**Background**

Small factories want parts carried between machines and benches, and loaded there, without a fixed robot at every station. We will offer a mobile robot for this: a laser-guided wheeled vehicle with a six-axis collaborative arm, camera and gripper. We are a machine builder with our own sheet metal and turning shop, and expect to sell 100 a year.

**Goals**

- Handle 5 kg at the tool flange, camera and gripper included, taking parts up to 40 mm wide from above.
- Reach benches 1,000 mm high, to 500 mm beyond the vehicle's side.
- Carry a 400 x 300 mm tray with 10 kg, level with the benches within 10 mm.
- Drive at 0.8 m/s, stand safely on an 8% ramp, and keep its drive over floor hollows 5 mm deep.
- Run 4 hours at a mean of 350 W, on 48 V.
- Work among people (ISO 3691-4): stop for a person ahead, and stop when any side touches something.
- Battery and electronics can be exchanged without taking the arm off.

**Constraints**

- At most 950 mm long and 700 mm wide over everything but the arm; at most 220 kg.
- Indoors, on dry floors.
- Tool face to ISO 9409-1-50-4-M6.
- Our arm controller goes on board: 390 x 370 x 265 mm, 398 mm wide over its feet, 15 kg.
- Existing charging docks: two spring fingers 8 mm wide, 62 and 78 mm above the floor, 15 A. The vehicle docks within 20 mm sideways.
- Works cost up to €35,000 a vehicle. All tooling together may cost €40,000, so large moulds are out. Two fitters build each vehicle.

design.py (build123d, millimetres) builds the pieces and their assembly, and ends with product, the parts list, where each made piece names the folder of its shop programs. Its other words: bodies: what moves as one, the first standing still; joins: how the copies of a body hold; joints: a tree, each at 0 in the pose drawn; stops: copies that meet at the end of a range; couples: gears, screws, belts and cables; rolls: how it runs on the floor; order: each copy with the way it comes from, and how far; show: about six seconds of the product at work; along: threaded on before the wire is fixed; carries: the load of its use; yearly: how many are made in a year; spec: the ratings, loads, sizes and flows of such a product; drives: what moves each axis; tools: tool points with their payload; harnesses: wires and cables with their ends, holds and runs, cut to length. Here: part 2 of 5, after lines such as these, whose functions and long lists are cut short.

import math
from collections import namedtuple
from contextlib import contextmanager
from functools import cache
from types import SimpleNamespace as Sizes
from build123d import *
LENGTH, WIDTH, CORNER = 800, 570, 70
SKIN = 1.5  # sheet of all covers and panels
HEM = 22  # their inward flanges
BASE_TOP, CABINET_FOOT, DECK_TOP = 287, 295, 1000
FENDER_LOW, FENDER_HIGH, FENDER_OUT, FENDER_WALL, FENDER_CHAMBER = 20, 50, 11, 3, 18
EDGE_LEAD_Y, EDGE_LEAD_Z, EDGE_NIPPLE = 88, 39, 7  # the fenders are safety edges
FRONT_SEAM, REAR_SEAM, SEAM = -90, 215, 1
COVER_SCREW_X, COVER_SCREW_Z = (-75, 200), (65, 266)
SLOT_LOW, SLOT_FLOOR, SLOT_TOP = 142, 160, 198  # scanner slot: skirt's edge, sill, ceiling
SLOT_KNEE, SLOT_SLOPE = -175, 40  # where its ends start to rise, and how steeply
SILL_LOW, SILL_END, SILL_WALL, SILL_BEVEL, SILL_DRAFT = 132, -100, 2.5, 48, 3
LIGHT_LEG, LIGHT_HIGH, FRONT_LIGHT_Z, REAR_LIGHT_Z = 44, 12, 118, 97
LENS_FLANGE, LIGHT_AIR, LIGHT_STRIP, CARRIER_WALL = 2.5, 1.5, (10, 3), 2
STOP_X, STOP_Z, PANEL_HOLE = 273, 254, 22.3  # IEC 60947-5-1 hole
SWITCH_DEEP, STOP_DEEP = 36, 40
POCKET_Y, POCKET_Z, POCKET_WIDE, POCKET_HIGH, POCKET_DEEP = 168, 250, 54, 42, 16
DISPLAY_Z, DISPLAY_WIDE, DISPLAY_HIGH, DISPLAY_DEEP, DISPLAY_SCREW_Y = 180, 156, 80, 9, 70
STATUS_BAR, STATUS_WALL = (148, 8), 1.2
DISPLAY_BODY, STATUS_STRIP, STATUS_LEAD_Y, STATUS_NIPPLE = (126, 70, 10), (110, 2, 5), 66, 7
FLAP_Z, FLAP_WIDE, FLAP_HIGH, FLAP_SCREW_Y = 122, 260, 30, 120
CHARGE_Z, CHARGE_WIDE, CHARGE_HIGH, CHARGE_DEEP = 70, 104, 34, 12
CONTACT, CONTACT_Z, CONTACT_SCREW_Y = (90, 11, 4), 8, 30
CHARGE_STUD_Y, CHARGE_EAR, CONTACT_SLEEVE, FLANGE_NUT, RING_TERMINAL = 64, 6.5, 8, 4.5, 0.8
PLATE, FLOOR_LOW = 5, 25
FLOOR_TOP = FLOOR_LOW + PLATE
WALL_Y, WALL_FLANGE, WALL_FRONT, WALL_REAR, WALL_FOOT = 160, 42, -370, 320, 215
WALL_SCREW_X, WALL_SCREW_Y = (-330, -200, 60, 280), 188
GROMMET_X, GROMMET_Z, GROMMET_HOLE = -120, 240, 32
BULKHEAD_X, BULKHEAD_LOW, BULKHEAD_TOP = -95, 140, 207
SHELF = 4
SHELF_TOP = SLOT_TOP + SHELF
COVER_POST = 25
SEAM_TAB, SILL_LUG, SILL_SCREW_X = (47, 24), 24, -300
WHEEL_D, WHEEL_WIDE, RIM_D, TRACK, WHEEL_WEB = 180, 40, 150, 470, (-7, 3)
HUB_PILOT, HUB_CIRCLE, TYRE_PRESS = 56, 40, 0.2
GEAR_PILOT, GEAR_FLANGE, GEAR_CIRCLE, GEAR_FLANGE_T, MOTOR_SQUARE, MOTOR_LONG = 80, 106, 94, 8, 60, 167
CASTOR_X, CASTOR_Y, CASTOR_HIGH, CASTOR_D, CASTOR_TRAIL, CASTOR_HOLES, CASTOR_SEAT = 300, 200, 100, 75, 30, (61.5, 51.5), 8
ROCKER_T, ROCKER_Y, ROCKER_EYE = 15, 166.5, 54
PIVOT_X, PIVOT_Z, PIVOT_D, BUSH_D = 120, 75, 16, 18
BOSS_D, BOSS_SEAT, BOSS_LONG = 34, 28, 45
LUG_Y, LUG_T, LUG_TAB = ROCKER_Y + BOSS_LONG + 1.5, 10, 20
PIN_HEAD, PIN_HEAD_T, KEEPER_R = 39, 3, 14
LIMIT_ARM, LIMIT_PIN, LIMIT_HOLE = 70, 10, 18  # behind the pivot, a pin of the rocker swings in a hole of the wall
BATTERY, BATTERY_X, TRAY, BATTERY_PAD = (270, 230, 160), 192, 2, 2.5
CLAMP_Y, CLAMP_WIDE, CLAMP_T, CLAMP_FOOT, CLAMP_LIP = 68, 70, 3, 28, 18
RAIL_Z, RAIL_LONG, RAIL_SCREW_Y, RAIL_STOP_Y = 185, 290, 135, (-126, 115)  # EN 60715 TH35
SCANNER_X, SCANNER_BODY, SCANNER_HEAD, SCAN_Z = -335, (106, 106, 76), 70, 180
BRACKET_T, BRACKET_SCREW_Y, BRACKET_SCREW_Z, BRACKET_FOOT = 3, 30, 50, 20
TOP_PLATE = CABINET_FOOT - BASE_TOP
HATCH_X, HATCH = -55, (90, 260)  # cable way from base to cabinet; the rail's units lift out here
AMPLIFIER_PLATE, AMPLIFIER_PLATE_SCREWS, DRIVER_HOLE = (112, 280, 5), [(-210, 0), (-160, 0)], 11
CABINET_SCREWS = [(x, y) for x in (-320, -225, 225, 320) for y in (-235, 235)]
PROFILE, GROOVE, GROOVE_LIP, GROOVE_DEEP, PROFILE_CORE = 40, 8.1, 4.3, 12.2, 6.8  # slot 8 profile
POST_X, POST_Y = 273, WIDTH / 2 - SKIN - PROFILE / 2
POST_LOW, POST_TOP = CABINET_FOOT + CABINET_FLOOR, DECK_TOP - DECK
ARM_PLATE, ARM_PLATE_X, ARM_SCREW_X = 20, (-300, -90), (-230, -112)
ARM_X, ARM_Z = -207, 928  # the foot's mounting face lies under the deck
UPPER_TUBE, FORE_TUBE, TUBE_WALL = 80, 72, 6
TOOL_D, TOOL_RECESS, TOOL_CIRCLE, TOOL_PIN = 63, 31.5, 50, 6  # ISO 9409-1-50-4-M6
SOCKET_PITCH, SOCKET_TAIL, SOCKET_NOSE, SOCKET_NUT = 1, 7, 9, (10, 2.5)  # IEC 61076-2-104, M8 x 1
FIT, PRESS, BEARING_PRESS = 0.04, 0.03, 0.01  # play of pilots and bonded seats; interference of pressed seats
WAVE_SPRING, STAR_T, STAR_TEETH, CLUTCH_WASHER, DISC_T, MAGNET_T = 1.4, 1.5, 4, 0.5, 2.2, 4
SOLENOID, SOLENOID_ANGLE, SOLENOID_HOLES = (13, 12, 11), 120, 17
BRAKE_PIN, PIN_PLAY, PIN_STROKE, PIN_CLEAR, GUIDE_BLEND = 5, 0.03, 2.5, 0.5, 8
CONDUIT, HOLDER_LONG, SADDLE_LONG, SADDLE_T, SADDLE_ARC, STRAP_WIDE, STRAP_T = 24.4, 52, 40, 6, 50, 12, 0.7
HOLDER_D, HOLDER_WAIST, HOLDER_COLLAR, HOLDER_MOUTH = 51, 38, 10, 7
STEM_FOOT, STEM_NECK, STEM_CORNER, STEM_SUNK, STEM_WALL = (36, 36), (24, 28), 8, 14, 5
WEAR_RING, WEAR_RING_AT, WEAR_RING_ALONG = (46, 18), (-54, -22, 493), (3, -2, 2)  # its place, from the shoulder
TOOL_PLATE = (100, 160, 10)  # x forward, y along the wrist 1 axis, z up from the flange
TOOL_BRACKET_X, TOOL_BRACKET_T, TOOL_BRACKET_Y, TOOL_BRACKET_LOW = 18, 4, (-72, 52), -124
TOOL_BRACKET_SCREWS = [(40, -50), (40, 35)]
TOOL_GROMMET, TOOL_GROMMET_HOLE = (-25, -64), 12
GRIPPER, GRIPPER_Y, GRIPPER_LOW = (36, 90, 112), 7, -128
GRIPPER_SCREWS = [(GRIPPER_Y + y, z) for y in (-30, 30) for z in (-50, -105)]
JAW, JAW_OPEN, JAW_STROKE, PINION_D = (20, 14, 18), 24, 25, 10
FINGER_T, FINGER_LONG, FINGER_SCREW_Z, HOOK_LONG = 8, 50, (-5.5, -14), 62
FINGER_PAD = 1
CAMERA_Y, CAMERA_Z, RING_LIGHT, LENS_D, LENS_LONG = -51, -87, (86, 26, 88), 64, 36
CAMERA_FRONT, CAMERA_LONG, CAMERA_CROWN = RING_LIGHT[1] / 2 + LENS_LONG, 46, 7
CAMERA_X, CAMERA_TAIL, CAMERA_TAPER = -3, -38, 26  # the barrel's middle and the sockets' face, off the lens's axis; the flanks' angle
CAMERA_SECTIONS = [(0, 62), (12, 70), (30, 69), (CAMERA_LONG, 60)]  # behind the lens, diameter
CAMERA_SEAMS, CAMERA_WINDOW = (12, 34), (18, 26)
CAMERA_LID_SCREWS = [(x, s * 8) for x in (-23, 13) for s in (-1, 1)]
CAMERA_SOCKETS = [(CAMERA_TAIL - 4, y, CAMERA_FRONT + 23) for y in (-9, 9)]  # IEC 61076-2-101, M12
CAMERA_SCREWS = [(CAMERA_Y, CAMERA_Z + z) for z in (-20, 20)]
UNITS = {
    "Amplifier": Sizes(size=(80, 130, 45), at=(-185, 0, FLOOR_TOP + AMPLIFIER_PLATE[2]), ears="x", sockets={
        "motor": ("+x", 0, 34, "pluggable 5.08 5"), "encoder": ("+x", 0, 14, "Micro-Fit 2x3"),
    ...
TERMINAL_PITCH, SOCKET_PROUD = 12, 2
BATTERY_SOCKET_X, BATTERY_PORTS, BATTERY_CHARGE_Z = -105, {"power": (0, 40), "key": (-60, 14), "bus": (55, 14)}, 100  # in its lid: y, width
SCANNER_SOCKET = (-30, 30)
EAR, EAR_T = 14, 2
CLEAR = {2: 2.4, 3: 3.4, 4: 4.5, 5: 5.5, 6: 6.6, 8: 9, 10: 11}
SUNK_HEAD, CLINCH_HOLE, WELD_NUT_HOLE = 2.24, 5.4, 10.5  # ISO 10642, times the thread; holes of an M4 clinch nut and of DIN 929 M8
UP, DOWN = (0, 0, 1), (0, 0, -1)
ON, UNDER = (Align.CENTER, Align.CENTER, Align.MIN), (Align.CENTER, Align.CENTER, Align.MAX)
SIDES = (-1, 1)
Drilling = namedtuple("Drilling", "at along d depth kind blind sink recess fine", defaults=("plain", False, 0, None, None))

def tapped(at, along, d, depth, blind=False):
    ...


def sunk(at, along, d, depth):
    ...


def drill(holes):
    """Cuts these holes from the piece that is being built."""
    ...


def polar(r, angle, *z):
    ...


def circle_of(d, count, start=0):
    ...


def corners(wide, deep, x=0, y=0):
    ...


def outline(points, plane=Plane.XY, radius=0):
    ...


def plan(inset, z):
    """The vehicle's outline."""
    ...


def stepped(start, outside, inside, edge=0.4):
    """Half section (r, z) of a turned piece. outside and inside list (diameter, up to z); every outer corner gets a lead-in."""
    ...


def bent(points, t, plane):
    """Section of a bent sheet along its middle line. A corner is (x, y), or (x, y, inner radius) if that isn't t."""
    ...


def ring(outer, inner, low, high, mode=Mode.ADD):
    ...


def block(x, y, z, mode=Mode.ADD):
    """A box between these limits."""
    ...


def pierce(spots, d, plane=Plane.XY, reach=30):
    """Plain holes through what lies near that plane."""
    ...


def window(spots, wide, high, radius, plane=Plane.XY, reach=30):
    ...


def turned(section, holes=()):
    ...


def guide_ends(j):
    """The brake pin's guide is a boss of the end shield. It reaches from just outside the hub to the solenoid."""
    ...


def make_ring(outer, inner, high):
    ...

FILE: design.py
def make_wave_spring(j):
    return make_ring(j.bearing[1] - 0.4, j.bearing[1] - 4.6, WAVE_SPRING)  # three waves, 3 high when free, drawn as the room they fill


def make_code_disc(j):
    """Read by light: a second magnet here would mislead the output's sensor."""
    return make_ring(j.disc_d, j.bearing[0] - 2, DISC_T)


def make_output_encoder_ring(j):
    return make_ring(j.tube[0] + 6, j.tube[0] + 0.1, MAGNET_T)


def make_band(port):
    """Drawn stretched over its collar, where it hides the screws."""
    return make_ring(port.collar + 2, port.collar, port.deep - 0.6)


def make_solenoid():
    long, wide, high = SOLENOID
    with BuildPart() as frame:
        Box(long, wide, high, align=ON)
        Box(6, SOLENOID_HOLES + 5, 1.5, align=ON)
        pierce([(0, s * SOLENOID_HOLES / 2) for s in SIDES], CLEAR[2])
        pierce([(0, high / 2)], 6, Plane.YZ, long / 2 - 2)
        pierce([(0, high / 2)], BRAKE_PIN + 0.3, Plane.YZ.offset(-long / 2), 3)
    return frame.part


def make_brake_pin(j):
    """Drawn pulled back, as it is while the joint has power. It runs in the end shield's guide, and has play in the solenoid."""
    long, _, high = SOLENOID
    with BuildPart() as pin:
        with Locations(Plane.YZ.offset(long / 2 - 2) * Pos(0, high / 2)):
            Cylinder(2.9, long - 4 - PIN_STROKE, align=UNDER)
            Cylinder((BRAKE_PIN - PIN_PLAY) / 2, long - 2 + guide_ends(j)[1] - j.star_d / 2 - PIN_CLEAR, align=UNDER)
        chamfer(pin.faces().sort_by(Axis.X)[0].edges(), 0.2)
    return pin.part


def make_tool_socket():
    return turned(stepped(-SOCKET_TAIL, [(8, 0), (11, 3), (8, SOCKET_NOSE)], [(0, 3), (6, SOCKET_NOSE)], 0.3))


def make_tool_plug():
    with BuildPart() as plug:
        revolve(outline(stepped(3.5, [(11, 11), (9.5, 28)], [(8, 9), (0, 28)]), Plane.XZ), Axis.Z)
    return plug.part


# ================================================================ conduit holders and tooling
def strap_outline(tube, grown):
    """The way of a band clamp: round the tube, and over the holder's saddle."""
    r, high = tube / 2 + grown, tube / 2 + SADDLE_T / 2 + grown
    leave = SADDLE_ARC + math.degrees(math.acos(tube / (tube + SADDLE_T)))
    with BuildSketch() as sketch:
        with BuildLine():
            ThreePointArc(polar(high, -SADDLE_ARC), (high, 0), polar(high, SADDLE_ARC))
            ThreePointArc(polar(r, leave), (-r, 0), polar(r, -leave))
            for s in SIDES:
                Line(polar(high, s * SADDLE_ARC), polar(r, s * leave))
        make_face()
    return sketch.sketch


def holder_head(h):
    return Pos(h.reach, 0, h.lean) * Rot(h.swivel, h.nod, 0)


def holder_stem(h, wall=0):
    """With a wall, its hollow, which is open under the saddle for the powder to run out"""
    head, foot = Plane(holder_head(h)), Plane.YZ.offset(h.tube / 2 + 1)
    with BuildPart() as stem:
        for plane, (wide, long) in ((foot, STEM_FOOT), (Plane(head.from_local_coords((-STEM_SUNK, 0, 0)), head.y_dir, head.x_dir), STEM_NECK)):
            with BuildSketch(plane):
                RectangleRounded(wide - 2 * wall, long - 2 * wall, STEM_CORNER - wall)
        loft()
        if wall:
            extrude(stem.faces().sort_by(Axis.X)[0], SADDLE_T)
            split(bisect_by=Plane.YZ.offset(h.reach - HOLDER_D / 2 - wall), keep=Keep.BOTTOM)
    return stem.part


def make_conduit_holder(h):
    head, half = Plane(holder_head(h)), HOLDER_LONG / 2
    with BuildPart() as holder:
        ring(h.tube + 2 * SADDLE_T, h.tube, -SADDLE_LONG / 2, SADDLE_LONG / 2)
        extrude(outline([(0, 0), polar(h.tube, -SADDLE_ARC), polar(h.tube, SADDLE_ARC)]), SADDLE_LONG, both=True, mode=Mode.INTERSECT)
        add(holder_stem(h))
        add(holder_stem(h, STEM_WALL), mode=Mode.SUBTRACT)
        add(head * turned(stepped(-half, [(HOLDER_D, HOLDER_COLLAR - half), (HOLDER_WAIST, half - HOLDER_COLLAR), (HOLDER_D, half)], [(0, half)], 2)))
        with BuildSketch(head):
            Circle(HOLDER_WAIST / 2 + 2.5)
            Circle(HOLDER_WAIST / 2, mode=Mode.SUBTRACT)
        extrude(amount=STRAP_WIDE / 2 + 0.5, both=True, mode=Mode.SUBTRACT)  # the clip passes through the stem
        pierce([(0, 0)], CONDUIT, head)
        fillet(holder.edges().filter_by(GeomType.CIRCLE).filter_by(lambda e: abs(2 * e.radius - CONDUIT) < 0.01), HOLDER_MOUTH)
        with Locations(head * Pos(HOLDER_D / 2, 0)):
            Box(HOLDER_D, 2, HOLDER_LONG, mode=Mode.SUBTRACT)  # slit, so that the clip closes it on the conduit
        extrude(strap_outline(h.tube, STRAP_T + 0.8) - strap_outline(h.tube, 0), STRAP_WIDE / 2 + 0.5, both=True, mode=Mode.SUBTRACT)
    return holder.part


def make_wear_ring():
    """It is pushed on over the conduit, to where the loop would rub on the elbow."""
    d, wide = WEAR_RING
    with BuildPart() as guard:
        ring(d, CONDUIT, -wide / 2, wide / 2)  # without the ribs that sit in the corrugations
        fillet(guard.edges().filter_by(GeomType.CIRCLE).group_by(SortBy.RADIUS)[-1], wide / 3)
    return guard.part


def make_holder_clip(d=HOLDER_WAIST):
    with BuildPart() as clip:
        ring(d + 2 * STRAP_T, d, -STRAP_WIDE / 2, STRAP_WIDE / 2)
        with Locations(Pos(d / 2 + 3.2, 0) * Rot(90, 0, 0)):
            Cylinder(3, 13)  # worm screw, without its sheet housing
    return clip.part


def make_band_clamp(tube):
    with BuildPart() as clamp:
        extrude(strap_outline(tube, STRAP_T), STRAP_WIDE / 2, both=True)
        with Locations(Rot(0, 0, 90 if tube == FORE_TUBE else -90) * Pos(tube / 2 + 4.2, 0) * Rot(90, 0, 0)):
            Cylinder(4, 18)  # worm screw
        extrude(strap_outline(tube, 0), STRAP_WIDE, both=True, mode=Mode.SUBTRACT)
    return clamp.part


def tool_plate_holes():
    t = TOOL_PLATE[2]
    return [*[sunk((x, y, -t), UP, 6, t) for x, y in circle_of(TOOL_CIRCLE, 4, 45)], Drilling((-TOOL_CIRCLE / 2, 0, -t), UP, TOOL_PIN + 0.2, t),
            *[Drilling((x, y, -t), UP, CLEAR[6], t) for x, y in TOOL_BRACKET_SCREWS]]


def make_tool_plate():
    with BuildPart() as plate:
        with BuildSketch():
            RectangleRounded(*TOOL_PLATE[:2], 8)
        extrude(amount=-TOOL_PLATE[2])
        pierce([TOOL_GROMMET], TOOL_GROMMET_HOLE)
        drill(tool_plate_holes())
    return plate.part


def tool_bracket_holes():
    return [*[sunk((TOOL_BRACKET_X + TOOL_BRACKET_T, y, z), (-1, 0, 0), 4, TOOL_BRACKET_T) for y, z in GRIPPER_SCREWS],
            *[Drilling((x, y, -TOOL_PLATE[2]), DOWN, CLEAR[6], TOOL_BRACKET_T) for x, y in TOOL_BRACKET_SCREWS]]


def make_tool_bracket():
    t, (y0, y1) = TOOL_BRACKET_T, TOOL_BRACKET_Y
    x, z = TOOL_BRACKET_X + t / 2, -TOOL_PLATE[2] - t / 2
    with BuildPart() as bracket:
        extrude(bent([(TOOL_PLATE[0] / 2, z), (x, z, 5), (x, TOOL_BRACKET_LOW)], t, Plane.XZ.offset(-y1)), y1 - y0)
        pierce(CAMERA_SCREWS, CLEAR[4], Plane.YZ)
        pierce([(CAMERA_Y, CAMERA_Z)], 12, Plane.YZ)  # the ring light's leads
        drill(tool_bracket_holes())
    return bracket.part


def finger_holes():
    return [Drilling((FINGER_T, 0, z), (-1, 0, 0), CLEAR[4], FINGER_T) for z in FINGER_SCREW_Z]


def make_finger(hook=0):
    half = JAW[1] / 2 - FINGER_PAD
    spur = [(half, -28), (hook, -27), (hook, -19), (half, -16)] if hook else []
    with BuildPart() as finger:
        extrude(outline([(-half, -1), (-half, -FINGER_LONG), (half, -FINGER_LONG), *spur, (half, -1)], Plane.YZ, 2), FINGER_T)
        drill(finger_holes())
    return finger.part


def make_finger_pad():
    with BuildPart() as pad:
        block((0, FINGER_T), (-FINGER_PAD / 2, FINGER_PAD / 2), (2 - FINGER_LONG, 27 - FINGER_LONG))
    return pad.part


def make_gripper():
    deep, wide, high = GRIPPER
    with BuildPart() as body:
        with Locations((0, GRIPPER_Y, GRIPPER_LOW)):
            Box(deep, wide, high, align=ON)
        chamfer(body.edges().filter_by(Axis.Z), 3)
        reach = JAW_STROKE + JAW[1]
        for half, z in ((5.1, (0, 4)), (9.1, (3.9, 14.1))):  # T-slot of the jaws
            block((-half, half), (GRIPPER_Y - reach, GRIPPER_Y + reach), (GRIPPER_LOW + z[0], GRIPPER_LOW + z[1]), Mode.SUBTRACT)
        pierce(GRIPPER_SCREWS, 4, Plane.YZ.offset(deep / 2), 10)
        pierce([(0, GRIPPER_Y)], 6.05, Plane.XY.offset(GRIPPER_LOW), 30)
    return body.part


def make_gripper_pinion():
    return turned(stepped(10.2, [(PINION_D - 0.2, 14), (6, 29.9)], [(0, 29.9)], 0.2))


def make_jaw():
    deep, wide, high = JAW
    with BuildPart() as jaw:
        for half, z in ((deep / 2, (-high, -0.1)), (5, (-0.1, 4)), (9, (4, 10))):
            block((-half, half), (-wide / 2, wide / 2), z)
        block((PINION_D / 2, 9), (-wide / 2, JAW_STROKE + wide - 4), (10, 14))  # rack
        pierce([(0, z) for z in FINGER_SCREW_Z], 4, Plane.YZ)
    return jaw.part


def make_ring_light():
    """Camera parts look along -z from the light's middle."""
    wide, deep, high = RING_LIGHT
    with BuildPart() as light:
        with BuildSketch():
            RectangleRounded(wide, high, 16)
        extrude(amount=deep / 2, both=True)
        chamfer(light.faces().filter_by(Axis.Z).edges(), 1.5)
        pierce([(0, 0)], LENS_D - 20)
        ring(wide - 10, LENS_D - 14, -deep / 2, 2 - deep / 2, Mode.SUBTRACT)
        pierce([(z - CAMERA_Z, 0) for _, z in CAMERA_SCREWS], 4, Plane.YZ.offset(-wide / 2), 9)
    return light.part


def make_camera_lens():
    low = RING_LIGHT[1] / 2
    with BuildPart() as lens:
        revolve(outline(stepped(low, [(LENS_D - 8, low + 10), (LENS_D, CAMERA_FRONT - 8), (LENS_D - 14, CAMERA_FRONT)], [(LENS_D - 24, low + 4), (0, CAMERA_FRONT)], 0), Plane.XZ), Axis.Z)
        fillet(lens.edges().filter_by(GeomType.CIRCLE).group_by(SortBy.RADIUS)[-1], 3)
    return lens.part


def camera_skin(inset=0):
    """A barrel behind the lens, drawn out to a narrow tail for the sockets."""
    with BuildPart() as skin:
        for behind, d in CAMERA_SECTIONS:
            (x, y), tail = polar(d / 2 - inset, 90 + CAMERA_TAPER), CAMERA_TAIL - CAMERA_X + inset
            half = y - (x - tail) * math.tan(math.radians(CAMERA_TAPER))
            with BuildSketch(Plane((CAMERA_X, 0, CAMERA_FRONT + behind))) as section:
                with BuildLine():
                    ThreePointArc((x, -y), (d / 2 - inset, 0), (x, y))
                    Polyline((x, y), (tail, half), (tail, -half), (x, -y))
                make_face()
                fillet(section.vertices().group_by(Axis.X)[0], 9 - inset)
        loft()
    return skin.part


def make_camera():
    back = Plane.XY.offset(CAMERA_FRONT + CAMERA_LONG)
    with BuildPart() as seams:
        with Locations(*[(0, 0, CAMERA_FRONT + behind) for behind in CAMERA_SEAMS]):
            Cylinder(LENS_D, 0.8)
        add(camera_skin(1), mode=Mode.SUBTRACT)
    with BuildPart() as camera:
        add(camera_skin())
        fillet(camera.faces().sort_by(Axis.Z)[-1].edges(), CAMERA_CROWN)
        add(seams.part, mode=Mode.SUBTRACT)
        window([(CAMERA_X - 2, 0)], *CAMERA_WINDOW, 5, back, 2.5)  # the status window lies sunk in the lid
        with BuildSketch(back):
            with Locations(*CAMERA_LID_SCREWS):
                Circle(2.75)
                Circle(2.1, mode=Mode.SUBTRACT)
                RegularPolygon(1, 6, major_radius=False)
        extrude(amount=-1.5, mode=Mode.SUBTRACT)
        with Locations(*[Plane(at, z_dir=(-1, 0, 0)) for at in CAMERA_SOCKETS]):
            Cylinder(7.5, 8, align=UNDER)
    return camera.part


# ================================================================ chassis; pieces that stand once are drawn in the vehicle's frame
def hem_screws(end):
    """Screws in the upper tabs of the front (-1) or rear (1) cover."""
    return [(end * (LENGTH / 2 - 14), s * 120) for s in SIDES]


def unit_places(name):
    x, y, z = UNITS[name].at
    return {"Amplifier": [(x, s * 80, z) for s in SIDES], "Contactor": [(x, y, z), (x, y + 38, z)]}.get(name, [(x, y, z)])


def ear_holes(name, x=0, y=0):
    (long, wide, _), ears = UNITS[name].size, UNITS[name].ears
    return corners(long + EAR, 0.7 * wide, x, y) if ears == "x" else corners(0.7 * long, wide + EAR, x, y)


def unit_screws(*names):
    return [spot for name in names for x, y, _ in unit_places(name) for spot in ear_holes(name, x, y)]


CLAMP_HOLES = [(CLAMP_FOOT - 10, s * (CLAMP_WIDE / 2 - 12)) for s in SIDES]
CLAMP_SCREWS = [(BATTERY_X + end * (BATTERY[0] / 2 + x), CLAMP_Y + y) for end in SIDES for x, y in CLAMP_HOLES]
SILL_SCREWS = [(SILL_SCREW_X, s * (WALL_Y - SILL_LUG / 2)) for s in SIDES]
BRACKET_X = SCANNER_X + SCANNER_BODY[0] / 2
BRACKET_SCREWS = [(BRACKET_X + BRACKET_FOOT, s * BRACKET_SCREW_Y) for s in SIDES]
WALL_SCREWS = [(x, s * WALL_SCREW_Y) for x in WALL_SCREW_X for s in SIDES]
POSTS = corners(2 * POST_X, 2 * POST_Y)
END_PANEL_SCREWS = [(14 - LENGTH / 2, s * 160) for s in SIDES]
# A driver reaches these from inside the cabinet. With the front covers off, scanner, sill, both controllers and the amplifiers then slide out ahead
SERVICE_SCREWS = BRACKET_SCREWS + SILL_SCREWS + AMPLIFIER_PLATE_SCREWS + unit_screws("Computer", "Safety controller")


def floor_holes():
    return [tapped((x, y, FLOOR_TOP), DOWN, 5, PLATE) for x, y in AMPLIFIER_PLATE_SCREWS + CLAMP_SCREWS]


def make_floor_plate():
    with BuildPart() as floor:
        extrude(plan(SKIN + 2, FLOOR_LOW), PLATE)
        pierce(corners(2 * CASTOR_X, 2 * CASTOR_Y), CASTOR_D + 2 * CASTOR_TRAIL + 8)
        window([(0, s * WIDTH / 2) for s in SIDES], WHEEL_D - 27, WIDTH - TRACK + WHEEL_WIDE + 12, 8)  # the wheels slide on here
        window([(0, s * WIDTH / 2) for s in SIDES], ROCKER_EYE + 16, WIDTH - 2 * (WALL_Y + PLATE), 5)  # the rockers' eyes dip in here
        window([(PIVOT_X, s * (LUG_Y + LUG_T / 2)) for s in SIDES], LUG_TAB + 0.6, LUG_T + 0.6, 0.5)
        drill(floor_holes())
    return floor.part


def wall_holes(side):
    return [Drilling((x, side * WALL_SCREW_Y, BASE_TOP), DOWN, WELD_NUT_HOLE, PLATE) for x in WALL_SCREW_X]


def pivot_holes(side):
    """Reamed in line with the lug's, once that is welded; the thread is for the screw that keeps the pin from turning."""
    return [Drilling((PIVOT_X, side * WALL_Y, PIVOT_Z), (0, side, 0), PIVOT_D, PLATE, "ream"), tapped((PIVOT_X, side * WALL_Y, PIVOT_Z + KEEPER_R), (0, side, 0), 5, PLATE)]


def make_chassis_wall(side):
    """A C-shaped web: its nose carries the front castors, and its beam reaches over the scanner slot."""
    nose, sill, y = CASTOR_HIGH + CASTOR_SEAT, SLOT_FLOOR - SILL_WALL, WALL_Y + PLATE / 2
    web = Plane.XZ.offset(-y)
    with BuildPart() as wall:
        extrude(bent([(y, FLOOR_TOP), (y, BASE_TOP - PLATE / 2), (WALL_Y + WALL_FLANGE, BASE_TOP - PLATE / 2)], PLATE, Plane.YZ.offset(WALL_FRONT)), WALL_REAR - WALL_FRONT)
        for cut in ([(-LENGTH, 0), (-WALL_FOOT, 0), (-WALL_FOOT, nose), (-LENGTH, nose)], [(LENGTH, 0), (WALL_FOOT, 0), (WALL_FOOT, nose + 30), (LENGTH, nose + 30)]):
            extrude(outline(cut, web, 10), PLATE, both=True, mode=Mode.SUBTRACT)
        extrude(outline([(-LENGTH, sill), (BULKHEAD_X + 3, sill), (BULKHEAD_X + 3, SHELF_TOP), (-LENGTH, SHELF_TOP)], web, 3), PLATE, both=True, mode=Mode.SUBTRACT)
        for spot, d in (((0, WHEEL_D / 2), GEAR_PILOT + 25), ((PIVOT_X + LIMIT_ARM, PIVOT_Z), LIMIT_HOLE), ((GROMMET_X, GROMMET_Z), GROMMET_HOLE)):
            pierce([spot], d, web, PLATE)
        drill(wall_holes(1) + pivot_holes(1))
        if side < 0:
            mirror(about=Plane.XZ, mode=Mode.REPLACE)
    return wall.part


def bulkhead_holes():
    return [tapped((BULKHEAD_X + PLATE, s * RAIL_SCREW_Y, RAIL_Z), (-1, 0, 0), 4, PLATE) for s in SIDES]


def make_bulkhead():
    with BuildPart() as bulkhead:
        block((BULKHEAD_X, BULKHEAD_X + PLATE), (-WALL_Y, WALL_Y), (BULKHEAD_LOW, BULKHEAD_TOP))
        drill(bulkhead_holes())
    return bulkhead.part


def castor_holes(*middles):
    return [tapped((x, y, 0), UP, 8, CASTOR_SEAT) for middle in middles for x, y in corners(*CASTOR_HOLES, 0, middle)]


def make_castor_seat(*middles):
    """The bridge over both front castors, or the pad over a rear one."""
    with BuildPart() as seat:
        with BuildSketch():
            RectangleRounded(90, 2 * max(middles) + 68, 8)
        extrude(amount=CASTOR_SEAT)
        drill(castor_holes(*middles))
    return seat.part


def lug_holes():
    return [Drilling((0, LUG_T / 2, 0), (0, -1, 0), PIVOT_D, LUG_T, "ream")]


def make_pivot_lug():
    """Its tab stands in a slot of the floor plate."""
    foot = FLOOR_TOP - PIVOT_Z
    with BuildPart() as lug:
        with BuildSketch(Plane.XZ) as shape:
            Polygon((-32, foot), (32, foot), (18, 20), (-18, 20), align=None)
            fillet(shape.vertices().group_by(Axis.Y)[-1], 14)
            with Locations((0, foot)):
                Rectangle(LUG_TAB, 2 * PLATE - 2)
        extrude(amount=LUG_T / 2, both=True)
        drill(lug_holes())
    return lug.part


def sill_lug_holes():
    return [tapped((0, 0, 0), DOWN, 4, PLATE)]


def make_sill_lug():
    with BuildPart() as lug:
        Box(SILL_LUG + 6, SILL_LUG, PLATE, align=UNDER)
        fillet(lug.edges().filter_by(Axis.Z), 2)
        drill(sill_lug_holes())
    return lug.part


def shelf_holes():
    return [tapped((x, y, SHELF_TOP), DOWN, 4, SHELF) for x, y in unit_screws("Computer", "Safety controller") + BRACKET_SCREWS]


def make_shelf():
    """The dark ceiling of the scanner slot."""
    with BuildPart() as shelf:
        extrude(plan(SKIN + 0.5, SLOT_TOP), SHELF)
        split(bisect_by=Plane.YZ.offset(BULKHEAD_X), keep=Keep.BOTTOM)
        with BuildSketch(Plane.XY.offset(SLOT_TOP)):
            SlotCenterPoint((-LENGTH / 2, 0), (SCANNER_X, 0), SCANNER_HEAD + 6)  # open to the front, for the scanner's head
        extrude(amount=SHELF, mode=Mode.SUBTRACT)
        pierce(SILL_SCREWS + AMPLIFIER_PLATE_SCREWS, DRIVER_HOLE, Plane.XY.offset(SLOT_TOP))
        drill(shelf_holes())
    return shelf.part


def cover_post_holes():
    return [tapped((0, 2 * SKIN, z), (0, 1, 0), 4, PLATE) for z in COVER_SCREW_Z]


def make_cover_post():
    """It stands on the floor plate, and its head reaches in to the wall's flange; y = 0 is the cover's outside."""
    y, z = 2 * SKIN + PLATE / 2, BASE_TOP - PLATE / 2 - 0.5
    with BuildPart() as post:
        extrude(bent([(y, FLOOR_TOP), (y, z), (WIDTH / 2 - WALL_Y - WALL_FLANGE, z)], PLATE, Plane.YZ), COVER_POST / 2, both=True)
        drill(cover_post_holes())
    return post.part


def top_plate_holes():
    return [*[sunk((x, y, CABINET_FOOT), DOWN, d, TOP_PLATE) for d, spots in ((8, WALL_SCREWS), (4, hem_screws(-1) + hem_screws(1))) for x, y in spots],
            *[tapped((x, y, CABINET_FOOT), DOWN, 6, TOP_PLATE) for x, y in CABINET_SCREWS]]


def make_top_plate():
    top = Plane.XY.offset(BASE_TOP)
    with BuildPart() as plate:
        extrude(plan(2, BASE_TOP), TOP_PLATE)
        window([(HATCH_X, 0)], *HATCH, 15, top)
        window([(170, 0)], 260, 260, 30, top)
        pierce(POSTS, 17, top)  # room for the heads of the posts' screws
        pierce(SERVICE_SCREWS, DRIVER_HOLE, top)
        drill(top_plate_holes())
    return plate.part


# ================================================================ running gear
def rocker_outline():
    """Side view about the pivot: the eye for the gearmotor, and a tail that stands on the castor pad."""
    x, z, pad, tail = -PIVOT_X, WHEEL_D / 2 - PIVOT_Z, CASTOR_HIGH + CASTOR_SEAT - PIVOT_Z, CASTOR_X - PIVOT_X
    with BuildSketch() as sketch:
        Polygon((x, z - 40), (LIMIT_ARM + 26, z - 40), (LIMIT_ARM + 36, pad), (tail + 20, pad), (tail + 20, pad + 18), (LIMIT_ARM + 10, pad + 32), (-20, z + 25), (x, z + 40), align=None)
        fillet(sketch.vertices(), 5)
        with Locations((x, z)):
            Circle(ROCKER_EYE)
    return sketch.sketch


def rocker_holes():
    top = ROCKER_T / 2
    return [Drilling((LIMIT_ARM, 0, top), DOWN, LIMIT_PIN, ROCKER_T, "ream"),
            *[tapped((x - PIVOT_X, z + WHEEL_D / 2 - PIVOT_Z, top), DOWN, 6, ROCKER_T) for x, z in circle_of(GEAR_CIRCLE, 6)]]


def make_rocker():
    with BuildPart() as rocker:
        extrude(rocker_outline(), ROCKER_T / 2, both=True)
        pierce([(-PIVOT_X, WHEEL_D / 2 - PIVOT_Z)], GEAR_PILOT)
        pierce([(0, 0)], BOSS_SEAT)
        drill(rocker_holes())
    return rocker.part


def pivot_boss_section():
    return stepped(0, [(BOSS_SEAT - 2 * FIT, ROCKER_T), (BOSS_D, BOSS_LONG)], [(0, BOSS_LONG)], 0.8)


def pivot_boss_holes():
    return [Drilling((0, 0, BOSS_LONG), DOWN, BUSH_D, BOSS_LONG, "ream")]


def make_pivot_boss():
    """Welded into the rocker, it sets the two bushes wide apart."""
    return turned(pivot_boss_section(), pivot_boss_holes())


def pivot_pin_section():
    return stepped(WALL_Y - LUG_Y - LUG_T - 2, [(PIVOT_D - FIT, 0), (PIN_HEAD, PIN_HEAD_T)], [(0, PIN_HEAD_T)], 0.8)


def pivot_pin_holes():
    return [Drilling((KEEPER_R, 0, PIN_HEAD_T), DOWN, CLEAR[5], PIN_HEAD_T)]


def make_pivot_pin():
    return turned(pivot_pin_section(), pivot_pin_holes())


def make_pivot_bush():
    with BuildPart() as bush:
        ring(BUSH_D, PIVOT_D, -7, 0)
        ring(BUSH_D + 6, PIVOT_D, 0, 1)
    return bush.part


def wheel_hub_section():
    """z points away from the vehicle."""
    half, (inner, outer) = WHEEL_WIDE / 2, WHEEL_WEB
    return stepped(-half, [(RIM_D + TYRE_PRESS, half)], [(RIM_D - 16, inner - 3), (HUB_PILOT + FIT, inner), (22, outer), (RIM_D - 16, half)], 1)


def wheel_hub_holes():
    return [Drilling((x, y, WHEEL_WEB[1]), DOWN, CLEAR[6], WHEEL_WEB[1] - WHEEL_WEB[0]) for x, y in circle_of(HUB_CIRCLE, 6)]


def make_wheel_hub():
    return turned(wheel_hub_section(), wheel_hub_holes())


def make_tyre():
    with BuildPart() as tyre:
        ring(WHEEL_D, RIM_D, -WHEEL_WIDE / 2, WHEEL_WIDE / 2)
        fillet(tyre.edges().filter_by(GeomType.CIRCLE).group_by(SortBy.RADIUS)[-1], 4)
    return tyre.part


GEAR_NOSE = TRACK / 2 + WHEEL_WEB[0] - ROCKER_Y - ROCKER_T


def make_gearmotor():
    """The flange seats on z = 0, and the output looks along +z."""
    with BuildPart() as case:
        Box(MOTOR_SQUARE, MOTOR_SQUARE, MOTOR_LONG, align=UNDER)
        chamfer(case.edges().filter_by(Axis.Z), 7)
        Cylinder((GEAR_PILOT - FIT) / 2, 38, align=UNDER)
        Cylinder(GEAR_FLANGE / 2, GEAR_FLANGE_T, align=ON)
        Cylinder(38, GEAR_NOSE - 6, align=ON)
        pierce([(0, 0)], HUB_PILOT + 0.4, Plane.XY.offset(GEAR_NOSE), 30.2)
        pierce(circle_of(GEAR_CIRCLE, 6), CLEAR[6], reach=GEAR_FLANGE_T)
    return case.part


def make_gearmotor_output():
    with BuildPart() as flange:
        with Locations((0, 0, GEAR_NOSE)):
            Cylinder(HUB_PILOT / 2, 30, align=UNDER)
        pierce(circle_of(HUB_CIRCLE, 6), 6, Plane.XY.offset(GEAR_NOSE), 13)
    return flange.part


def make_castor_plate():
    with BuildPart() as plate:
        with BuildSketch():
            RectangleRounded(77, 67, 7)
        extrude(amount=-2.5)
        Cylinder(25, 7, align=UNDER)
        Cylinder(6, 14, align=UNDER)
        pierce(corners(*CASTOR_HOLES), 8.6)
    return plate.part


def make_castor_fork():
    axle = (-CASTOR_TRAIL, CASTOR_D / 2 - CASTOR_HIGH)
    with BuildPart() as fork:
        extrude(outline([(18, -11), (-26, -11), (axle[0] - 10, axle[1] - 9), (axle[0] + 9, axle[1] - 9)], Plane.XZ, 4), 18.7, both=True)
        block((-CASTOR_D, CASTOR_D), (-16.2, 16.2), (-CASTOR_HIGH, -14), Mode.SUBTRACT)
        ring(50, 12.2, -14, -7.1)
        pierce([(0, 0)], 12.2)
        with Locations(Plane.XZ * Pos(*axle)):
            Cylinder(4, 42)
    return fork.part


def make_castor_wheel():
    with BuildPart() as wheel:
        ring(CASTOR_D, CASTOR_D - 20, -12.5, 12.5)
        fillet(wheel.edges().filter_by(GeomType.CIRCLE).group_by(SortBy.RADIUS)[-1], 4)
        ring(CASTOR_D - 20, 20, -4, 4)
        ring(20, 8.1, -16, 16)
    return wheel.part


# ================================================================ battery and electrical units
def make_battery():
    long, wide, high = BATTERY
    with BuildPart() as battery:
        Box(long, wide, high, align=ON)
        fillet(battery.edges(), 4)
        for y, across in BATTERY_PORTS.values():
            with Locations((BATTERY_SOCKET_X, y, high)):
                Box(22, across, 2 * SOCKET_PROUD)
        with Locations((long / 2, 0, BATTERY_CHARGE_Z)):
            Box(2 * SOCKET_PROUD, 20, 12)
    return battery.part


def make_battery_tray():
    """A channel, along which the battery slides out to the rear."""
    y, z = BATTERY[1] / 2 + 0.5 + TRAY / 2, FLOOR_TOP + TRAY / 2
    with BuildPart() as tray:
        extrude(bent([(-y, z + 14), (-y, z), (y, z), (y, z + 14)], TRAY, Plane.YZ.offset(BATTERY_X)), BATTERY[0] / 2 + CLAMP_FOOT, both=True)
        pierce(CLAMP_SCREWS, CLEAR[5] + 0.5, Plane.XY.offset(z))
    return tray.part


def make_battery_clamp():
    """x = 0 is the battery's end face."""
    t, top = CLAMP_T, BATTERY[2] + BATTERY_PAD + CLAMP_T / 2
    with BuildPart() as clamp:
        extrude(bent([(CLAMP_FOOT, t / 2), (t / 2, t / 2), (t / 2, top), (-CLAMP_LIP, top)], t, Plane.XZ), CLAMP_WIDE / 2, both=True)
        with BuildSketch():
            with Locations(*CLAMP_HOLES):
                SlotOverall(8, CLEAR[5] + 0.5)
        extrude(amount=t, mode=Mode.SUBTRACT)
    return clamp.part


def make_battery_pad():
    """Drawn as the clamp squeezes it."""
    with BuildPart() as pad:
        block((-CLAMP_LIP, -4), (2 - CLAMP_WIDE / 2, CLAMP_WIDE / 2 - 2), (BATTERY[2], BATTERY[2] + BATTERY_PAD))
    return pad.part


def make_mounting_rail():
    with BuildPart() as rail:
        extrude(bent([(7, -17.5), (7, -13, 0.5), (0.5, -13, 0.5), (0.5, 13, 0.5), (7, 13, 0.5), (7, 17.5)], 1, Plane.XZ), RAIL_LONG / 2, both=True)
        pierce([(s * RAIL_SCREW_Y, 0) for s in SIDES], 5.2, Plane.YZ)
    return rail.part


FACES = {"+x": (1, 0, 0), "-x": (-1, 0, 0), "+y": (0, 1, 0), "-y": (0, -1, 0), "+z": UP, "-z": DOWN}


def socket_plane(name, socket):
    """The mouth of a unit's socket, in the unit's frame; x runs along its row of pins."""
    (long, wide, high), (face, u, v, _) = UNITS[name].size, UNITS[name].sockets[socket]
    out = Vector(FACES[face])
    at = {"x": (out.X * long / 2, u, v), "y": (u, out.Y * wide / 2, v), "z": (v, u, high * (out.Z > 0))}[face[1]]
    return Plane(Vector(at) + out * SOCKET_PROUD, (1, 0, 0) if face[1] == "y" else (0, 1, 0), out)


def socket_width(plug):
    pitch = {"pluggable": 5, "ferrule": TERMINAL_PITCH - 2, "Micro-Fit": 3, "Nano-Fit": 2.5}.get(plug.split()[0])
    return min(40, pitch * int(plug[-1]) + 4) if pitch else 16


def rail_foot(x, z):
    """It snaps behind both lips of the rail."""
    block((x, x + 5.5), (-RAIL_LONG, RAIL_LONG), (z - 16.8, z + 16.8), Mode.SUBTRACT)
    block((x + 4.5, x + 5.5), (-RAIL_LONG, RAIL_LONG), (z - 17.5, z + 17.5), Mode.SUBTRACT)


def make_rail_stop():
    with BuildPart() as stop:
        block((2, 32), (-3, 3), (-22, 22))
        rail_foot(2, 0)
    return stop.part


def make_unit(name):
    unit = UNITS[name]
    long, wide, high = unit.size
    with BuildPart() as case:
        Box(long, wide, high, align=ON)
        fillet(case.edges().filter_by(Axis.Z), 2)
        if unit.ears == "rail":
            rail_foot(-long / 2, high / 2)
        else:
            Box(long + 2 * EAR if unit.ears == "x" else 0.85 * long, wide + 2 * EAR if unit.ears == "y" else 0.85 * wide, EAR_T, align=ON)
            pierce(ear_holes(name), CLEAR[4] + 0.3, reach=EAR_T)
            with Locations((0, 0, high)):
                with GridLocations(0, wide / 10, 1, 8):
                    Box(0.8 * long, wide / 20, 6, mode=Mode.SUBTRACT)  # cooling ribs
        for socket, (*_, plug) in unit.sockets.items():
            with Locations(socket_plane(name, socket)):
                Box(socket_width(plug), 12, SOCKET_PROUD + 4, align=UNDER)
    return case.part


def amplifier_plate_holes():
    return [tapped((x, y, UNITS["Amplifier"].at[2]), DOWN, 4, AMPLIFIER_PLATE[2]) for x, y in unit_screws("Amplifier")]

def make_amplifier_plate():
    """It spreads the heat of both amplifiers into the floor plate, and slides out with them under the castor bridge."""
    seat = Plane.XY.offset(FLOOR_TOP)
    with BuildPart() as plate:
        with BuildSketch(seat):
            with Locations(UNITS["Amplifier"].at[:2]):
                RectangleRounded(*AMPLIFIER_PLATE[:2], 6)
        extrude(amount=AMPLIFIER_PLATE[2])
        pierce(AMPLIFIER_PLATE_SCREWS, CLEAR[5] + 0.5, seat)
        drill(amplifier_plate_holes())
    return plate.part


def make_scanner():
    """Hangs head down through the shelf; z = 0 is the shelf's top."""
    with BuildPart() as scanner:
        with Locations((0, 0, 3)):
            Box(*SCANNER_BODY, align=ON)
        fillet(scanner.edges().filter_by(Axis.Z), 12)
        with Locations((0, 0, SCAN_Z - 15 - SHELF_TOP)):
            Cone(SCANNER_HEAD / 2 - 3, SCANNER_HEAD / 2, SHELF_TOP + 18 - SCAN_Z, align=ON)
        with Locations(Plane.XZ * Pos(*SCANNER_SOCKET)):
            Cylinder(7, SCANNER_BODY[1] + 2 * SOCKET_PROUD)
        pierce([(s * BRACKET_SCREW_Y, BRACKET_SCREW_Z) for s in SIDES], 4, Plane.YZ.offset(SCANNER_BODY[0] / 2), 10)
    return scanner.part


def make_scanner_bracket():
    t = BRACKET_T
    with BuildPart() as bracket:
        extrude(bent([(BRACKET_FOOT + 9, t / 2), (t / 2, t / 2), (t / 2, BRACKET_SCREW_Z + 14)], t, Plane.XZ), BRACKET_SCREW_Y + 10, both=True)
        pierce([(BRACKET_FOOT, s * BRACKET_SCREW_Y) for s in SIDES], CLEAR[4])
        with BuildSketch(Plane.YZ):
            with Locations(*[(s * BRACKET_SCREW_Y, BRACKET_SCREW_Z) for s in SIDES]):
                SlotOverall(8, CLEAR[4], rotation=90)  # the scan plane is levelled here
        extrude(amount=t, mode=Mode.SUBTRACT)
    return bracket.part


# ================================================================ covers of the base
def end_wrap(end, seam, low):
    """Plan of a cover that wraps round the front (-1) or the rear (1)."""
    x, y, r = end * (LENGTH - SKIN) / 2, (WIDTH - SKIN) / 2, CORNER - SKIN
    return bent([(seam, -y), (x, -y, r), (x, y, r), (seam, y)], SKIN, Plane.XY.offset(low))


def hems(end, spots, z, up):
    """Inward tabs at a cover's top (1) or bottom (-1) edge, each between two reliefs."""
    for x, y in spots:
        inward = Vector(0, -math.copysign(1, y)) if abs(y) > WIDTH / 2 - HEM else Vector(-end, 0)
        side = Plane(Vector(x, y, z) - inward * 14, inward, inward.cross(Vector(0, 0, up)))
        with Locations(side * Pos(0, PLATE / 2)):
            Box(4 * SKIN, 5 * SKIN + PLATE, 30 + 2 * SKIN, mode=Mode.SUBTRACT)
        extrude(bent([(SKIN / 2, -3 * SKIN), (SKIN / 2, -SKIN / 2), (HEM, -SKIN / 2)], SKIN, side), 15, both=True)


def cover_head(end):
    hems(end, hem_screws(end), BASE_TOP, 1)
    pierce(hem_screws(end), CLINCH_HOLE, Plane.XY.offset(BASE_TOP), 2 * SKIN)


def cover_foot(end):
    """The cover slides on to the floor plate, with two tabs over it and two under it; the safety edge hides them and its lead."""
    hems(end, hem_screws(end), FLOOR_TOP, -1)
    hems(end, [(end * 240, s * (WIDTH / 2 - 14)) for s in SIDES], COVER_LOW, -1)
    pierce([(-end * EDGE_LEAD_Y, EDGE_LEAD_Z)], EDGE_NIPPLE + 1, Plane.YZ.offset(end * LENGTH / 2), 2 * SKIN)


def make_seam_tab():
    """Spot welded inside an end cover, it reaches under the side cover, whose screw holds both."""
    with BuildPart() as tab:
        with BuildSketch():
            with Locations((SEAM_TAB[0] / 2 - 10, 0)):
                RectangleRounded(*SEAM_TAB, 5)
            SlotOverall(8, CLEAR[4] + 1, mode=Mode.SUBTRACT)
        extrude(amount=SKIN)
    return tab.part


def light_place(end, s, z):
    return Pos(end * (LENGTH / 2 - CORNER), s * (WIDTH / 2 - CORNER), z) * Rot(0, 0, math.degrees(math.atan2(s, end)) - 45)


def light_slot(less=0):
    """The opening for a corner light, with round ends, about the corner's centre."""
    r, end = LIGHT_HIGH / 2 - less, LIGHT_HIGH / 2 - LIGHT_LEG + 3 * less
    with BuildPart() as slot:
        block((end, 2 * CORNER), (end, 2 * CORNER), (-r, r))
        with Locations(Plane.YZ * Pos(end, 0), Plane.ZX * Pos(0, end)):
            Cylinder(r, 2 * CORNER, align=ON)
    return slot.part


def light_slots(end, z):
    add([light_place(end, s, z) * light_slot() for s in SIDES], mode=Mode.SUBTRACT)


COVER_LOW = FLOOR_LOW - SKIN - 0.5
STATUS_Z = DISPLAY_Z + DISPLAY_HIGH / 2
SLOT_RISE = math.tan(math.radians(SLOT_SLOPE))


def make_front_skirt():
    with BuildPart() as skirt:
        extrude(end_wrap(-1, FRONT_SEAM, COVER_LOW), SLOT_TOP - 0.5 - COVER_LOW)
        slot = [(-LENGTH, SLOT_LOW), (SLOT_KNEE, SLOT_LOW), (SLOT_KNEE + 100, SLOT_LOW + 100 * SLOT_RISE), (-LENGTH, BASE_TOP)]
        extrude(outline(slot, Plane.XZ), WIDTH, both=True, mode=Mode.SUBTRACT)
        light_slots(-1, FRONT_LIGHT_Z)
        cover_foot(-1)
    return skirt.part


def make_front_cover():
    with BuildPart() as cover:
        extrude(end_wrap(-1, FRONT_SEAM, SLOT_TOP), BASE_TOP - SLOT_TOP)
        cover_head(-1)
    return cover.part


def make_rear_cover():
    rear = Plane.YZ.offset(LENGTH / 2)
    with BuildPart() as cover:
        extrude(end_wrap(1, REAR_SEAM, COVER_LOW), BASE_TOP - COVER_LOW)
        light_slots(1, REAR_LIGHT_Z)
        pierce([(STOP_X, STOP_Z)], PANEL_HOLE, Plane.XZ, WIDTH)
        window([(s * POCKET_Y, POCKET_Z) for s in SIDES], POCKET_WIDE + 0.6, POCKET_HIGH + 0.6, 3, rear)
        window([(0, CHARGE_Z)], CHARGE_WIDE + 2, CHARGE_HIGH + 2, 3, rear)
        window([(0, FLAP_Z)], FLAP_WIDE - 44, FLAP_HIGH - 8, 3, rear)
        window([(0, DISPLAY_Z)], DISPLAY_BODY[0] + 2, DISPLAY_BODY[1] + 2, 1, rear)
        pierce([(STATUS_LEAD_Y, STATUS_Z + STATUS_BAR[1] / 2)], STATUS_NIPPLE + 1, rear)
        pierce([(s * DISPLAY_SCREW_Y, DISPLAY_Z) for s in SIDES], CLEAR[3], rear)
        pierce([(s * FLAP_SCREW_Y, FLAP_Z) for s in SIDES], CLINCH_HOLE, rear)
        pierce([(s * CHARGE_STUD_Y, CHARGE_Z) for s in SIDES], 4, rear)
        cover_head(1)
        cover_foot(1)
    return cover.part


SIDE_MIDDLE, SIDE_LONG = (FRONT_SEAM + REAR_SEAM) / 2, REAR_SEAM - FRONT_SEAM - 2 * SEAM


def make_side_cover():
    with BuildPart() as cover:
        extrude(outline([(-SIDE_LONG / 2, COVER_LOW), (SIDE_LONG / 2, COVER_LOW), (SIDE_LONG / 2, BASE_TOP), (-SIDE_LONG / 2, BASE_TOP)], Plane.XZ, 1), -SKIN)
        pierce([(x - SIDE_MIDDLE, z) for x in COVER_SCREW_X for z in COVER_SCREW_Z], CLEAR[4] + 1, Plane.XZ)
        pierce([(0, EDGE_LEAD_Z)], EDGE_NIPPLE + 1, Plane.XZ)
    return cover.part


def sill_body(inset, low=SILL_LOW, end=SILL_END, top=SLOT_TOP - 1):
    """The floor of the scanner slot with its bevel and its rising ends, so far inside the outer skin."""
    bevel, deep = math.radians(SILL_BEVEL), 100
    knee = SLOT_KNEE + inset * math.tan(math.radians(SLOT_SLOPE / 2))
    with BuildPart() as body:
        extrude(plan(SKIN + 0.6 + inset / math.cos(bevel) - deep * math.tan(bevel), SLOT_LOW - deep), SLOT_FLOOR - inset - SLOT_LOW + deep, taper=SILL_BEVEL)
        split(bisect_by=Plane.YZ.offset(knee), keep=Keep.BOTTOM)
        extrude(body.faces().sort_by(Axis.X)[-1], (end - knee) * math.hypot(1, SLOT_RISE), dir=Vector(1, 0, SLOT_RISE).normalized())
        draft = math.tan(math.radians(SILL_DRAFT)) * (low - SILL_LOW)
        extrude(plan(SKIN + 0.1 + inset + draft, low), top - low, taper=SILL_DRAFT, mode=Mode.INTERSECT)
    return body.part


def sill_holes():
    return [Drilling((x, y, SLOT_FLOOR), DOWN, CLEAR[5], SILL_WALL) for x, y in SILL_SCREWS]


def make_sill():
    with BuildPart() as sill:
        add(sill_body(0))
        add(sill_body(SILL_WALL, SILL_LOW - 1, SILL_END + 1, SLOT_TOP), mode=Mode.SUBTRACT)
        drill(sill_holes())
    return sill.part


def fender_section(plane):
    with BuildSketch(plane) as sketch:
        with Locations((FENDER_OUT / 2, (FENDER_LOW + FENDER_HIGH) / 2)):
            Rectangle(FENDER_OUT, FENDER_HIGH - FENDER_LOW)
            fillet(sketch.vertices().group_by(Axis.X)[-1], 8)
            SlotOverall(FENDER_CHAMBER, FENDER_OUT - 2 * FENDER_WALL, rotation=90, mode=Mode.SUBTRACT)
    return sketch.sketch


def fender_seat(end, seam):
    """Length of an end cover's outside, on which the edge's back lies."""
    return round(2 * (LENGTH / 2 - CORNER - end * seam) + WIDTH + (math.pi - 2) * CORNER)


def make_end_fender(end, seam, deep=FENDER_OUT):
    """So deep across the end; round the corners it runs out into the section of the side edges."""
    def band(wall, high, edge):
        low, more = (FENDER_LOW + FENDER_HIGH - high) / 2, FENDER_OUT - wall
        with BuildPart() as hoop:
            with BuildSketch(Plane.XY.offset(low)):
                RectangleRounded(LENGTH + 2 * (deep - wall), WIDTH + 2 * more, CORNER + more)
            extrude(amount=high)
            fillet(hoop.faces().filter_by(Axis.Z).edges(), edge)
            extrude(plan(-wall, low), high, mode=Mode.SUBTRACT)
        return hoop.part

    with BuildPart() as fender:
        add(band(0, FENDER_HIGH - FENDER_LOW, 8))
        add(band(FENDER_WALL, FENDER_CHAMBER, 2.5), mode=Mode.SUBTRACT)
        split(bisect_by=Plane((seam, 0, 0), z_dir=(end, 0, 0)))
        with Locations(Plane((end * LENGTH / 2, -end * EDGE_LEAD_Y, EDGE_LEAD_Z), z_dir=(-end, 0, 0))):
            Cylinder(EDGE_NIPPLE / 2, EDGE_NIPPLE + 2, align=ON)
    return fender.part


def make_side_fender():
    with BuildPart() as fender:
        extrude(fender_section(Plane((0, 0, 0), (0, -1, 0), (-1, 0, 0))), SIDE_LONG / 2, both=True)
        with Locations(Plane((0, 0, EDGE_LEAD_Z), z_dir=(0, 1, 0))):
            Cylinder(EDGE_NIPPLE / 2, EDGE_NIPPLE + 2, align=ON)
    return fender.part


def corner_strip(outer, t, leg, high, z=0):
    """A strip round an upright corner, about the corner's centre."""
    r = outer - t / 2
    extrude(bent([(r, -leg), (r, r, outer - t), (-leg, r)], t, Plane.XY.offset(z)), high / 2, both=True)


def make_light_lens():
    with BuildPart() as lens:
        corner_strip(CORNER - 0.5, SKIN, LIGHT_LEG, LIGHT_HIGH)
        add(light_slot(0.3), mode=Mode.INTERSECT)
        corner_strip(CORNER - SKIN, LENS_FLANGE, LIGHT_LEG + 5, LIGHT_HIGH + 8)
    return lens.part


STRIP_INSET = SKIN + LENS_FLANGE + LIGHT_AIR


def make_light_strip():
    """Its adhesive back is the inside of the curve, and its LEDs look outward, at the lens."""
    with BuildPart() as strip:
        corner_strip(CORNER - STRIP_INSET, LIGHT_STRIP[1], LIGHT_LEG, LIGHT_STRIP[0])
    return strip.part


def make_light_carrier():
    """A white channel that opens toward the lens. The strip sticks to its floor, and its rims are bonded to the lens's flange."""
    rim, deep = CORNER - SKIN - LENS_FLANGE, LIGHT_AIR + LIGHT_STRIP[1]
    with BuildPart() as carrier:
        corner_strip(rim - deep, CARRIER_WALL, LIGHT_LEG, LIGHT_HIGH + 8)
        for s in SIDES:
            corner_strip(rim, deep, LIGHT_LEG, 4, s * (LIGHT_HIGH + 4) / 2)
    return carrier.part


def make_switch_pocket():
    """Panel parts look along +z, and the cover's outside is z = 0."""
    with BuildPart() as pocket:
        with BuildSketch():
            RectangleRounded(POCKET_WIDE + 6, POCKET_HIGH + 6, 4)
        extrude(amount=1.2)
        with BuildSketch():
            RectangleRounded(POCKET_WIDE, POCKET_HIGH, 3)
        extrude(amount=-POCKET_DEEP - 3)
        window([(0, 0)], POCKET_WIDE - 4, POCKET_HIGH - 4, 2, reach=POCKET_DEEP)
        pierce([(0, 0)], PANEL_HOLE)
    return pocket.part


def make_panel_switch(key=False):
    with BuildPart() as switch:
        revolve(outline(stepped(-SWITCH_DEEP, [(20, -16), (22, 0), (29, 5), (22 if key else 18, 13 if key else 8)], [(0, 13 if key else 8)], 0.8), Plane.XZ), Axis.Z)
        if key:
            block((-1, 1), (-5, 5), (6, 13), Mode.SUBTRACT)
    return switch.part


def make_stop_button():
    with BuildPart() as button:
        revolve(outline(stepped(-STOP_DEEP, [(20, -16), (22, 0), (29, 7), (20, 12), (40, 25)], [(0, 25)], 0), Plane.XZ), Axis.Z)
        fillet(button.faces().sort_by(Axis.Z)[-1].edges(), 7)
    return button.part


def make_stop_plate():
    with BuildPart() as plate:
        with BuildSketch():
            with Locations((8, 0)):
                RectangleRounded(70, 52, 4)
            Circle(PANEL_HOLE / 2, mode=Mode.SUBTRACT)
        extrude(amount=1)
    return plate.part


def make_display_housing():
    with BuildPart() as housing:
        with BuildSketch():
            RectangleRounded(DISPLAY_WIDE, DISPLAY_HIGH, 4)
        extrude(amount=DISPLAY_DEEP)
        window([(0, 0)], DISPLAY_WIDE - 5, DISPLAY_HIGH - 5, 2, Plane.XY.offset(DISPLAY_DEEP), DISPLAY_DEEP - 2)
        with Locations(*[(s * DISPLAY_SCREW_Y, 0) for s in SIDES]):
            Cylinder(4, DISPLAY_DEEP - 0.5, align=ON)
        window([(0, 0)], DISPLAY_BODY[0] + 2, DISPLAY_BODY[1] + 2, 1)
        pierce([(s * DISPLAY_SCREW_Y, 0) for s in SIDES], 2.3)
    return housing.part


def make_display():
    with BuildPart() as display:
        with BuildSketch():
            RectangleRounded(DISPLAY_WIDE, DISPLAY_HIGH, 4)
        extrude(amount=2)
        Box(*DISPLAY_BODY, align=UNDER)
    return display.part


def make_status_bar():
    """A translucent hood over the strip on the display's housing. A nipple leads the wires through the cover."""
    (wide, high), deep, t = STATUS_BAR, DISPLAY_DEEP + 2, STATUS_WALL
    with BuildPart() as bar:
        Box(wide, high, deep, align=(Align.CENTER, Align.MIN, Align.MIN))
        fillet(bar.edges().filter_by(Axis.Z).group_by(Axis.Y)[-1], 2)
        block((2 - wide / 2, wide / 2 - 2), (0, high - t), (t, DISPLAY_DEEP - 1), Mode.SUBTRACT)
        with Locations((STATUS_LEAD_Y, high / 2)):
            Cylinder(STATUS_NIPPLE / 2, SKIN + 1, align=UNDER)
        pierce([(STATUS_LEAD_Y, high / 2)], STATUS_NIPPLE - 2, reach=SKIN + 1)
    return bar.part


def make_status_strip():
    """It sticks on the housing, and shines up into the bar."""
    with BuildPart() as strip:
        Box(*STATUS_STRIP, align=(Align.CENTER, Align.MIN, Align.CENTER))
    return strip.part


def make_service_flap():
    with BuildPart() as flap:
        with BuildSketch():
            RectangleRounded(FLAP_WIDE, FLAP_HIGH, 4)
        extrude(amount=SKIN)
        pierce([(s * FLAP_SCREW_Y, 0) for s in SIDES], CLEAR[4] + 0.3)
    return flap.part


def make_contact_block():
    """It comes off with the rear cover. Brass sleeves through it carry the current and the screws' pull, so that the nylon bears neither."""
    with BuildPart() as insulator:
        with BuildSketch(Plane.XY.offset(-1)):
            RectangleRounded(CHARGE_WIDE, CHARGE_HIGH, 2)
        extrude(amount=-CONTACT[2])
        block((-CHARGE_WIDE / 2 - 3, CHARGE_WIDE / 2 + 3), (-CHARGE_HIGH / 2 - 3, CHARGE_HIGH / 2 + 3), (-CHARGE_DEEP, -SKIN))
        block((-CHARGE_STUD_Y - 8, CHARGE_STUD_Y + 8), (-12, 12), (-CHARGE_EAR, -SKIN))
        window([(0, s * CONTACT_Z) for s in SIDES], CONTACT[0] + 0.8, CONTACT[1] + 0.8, 1, reach=CONTACT[2])
        pierce(corners(2 * CONTACT_SCREW_Y, 2 * CONTACT_Z), CONTACT_SLEEVE + 0.5)
        pierce([(s * CHARGE_STUD_Y, 0) for s in SIDES], CLEAR[4] + 0.3)
    return insulator.part


def contact_holes():
    return [sunk((s * CONTACT_SCREW_Y, 0, 0), DOWN, 4, CONTACT[2]) for s in SIDES]


def make_charging_contact():
    with BuildPart() as bar:
        with BuildSketch():
            RectangleRounded(*CONTACT[:2], 2)
        extrude(amount=-CONTACT[2])
        drill(contact_holes())
    return bar.part


# ================================================================ cabinet
TOP_RAIL_Z = POST_TOP - PROFILE / 2
ARM_RAIL_Z = ARM_Z - ARM_PLATE - PROFILE / 2
CROSS_RAIL_Z = ARM_RAIL_Z - PROFILE
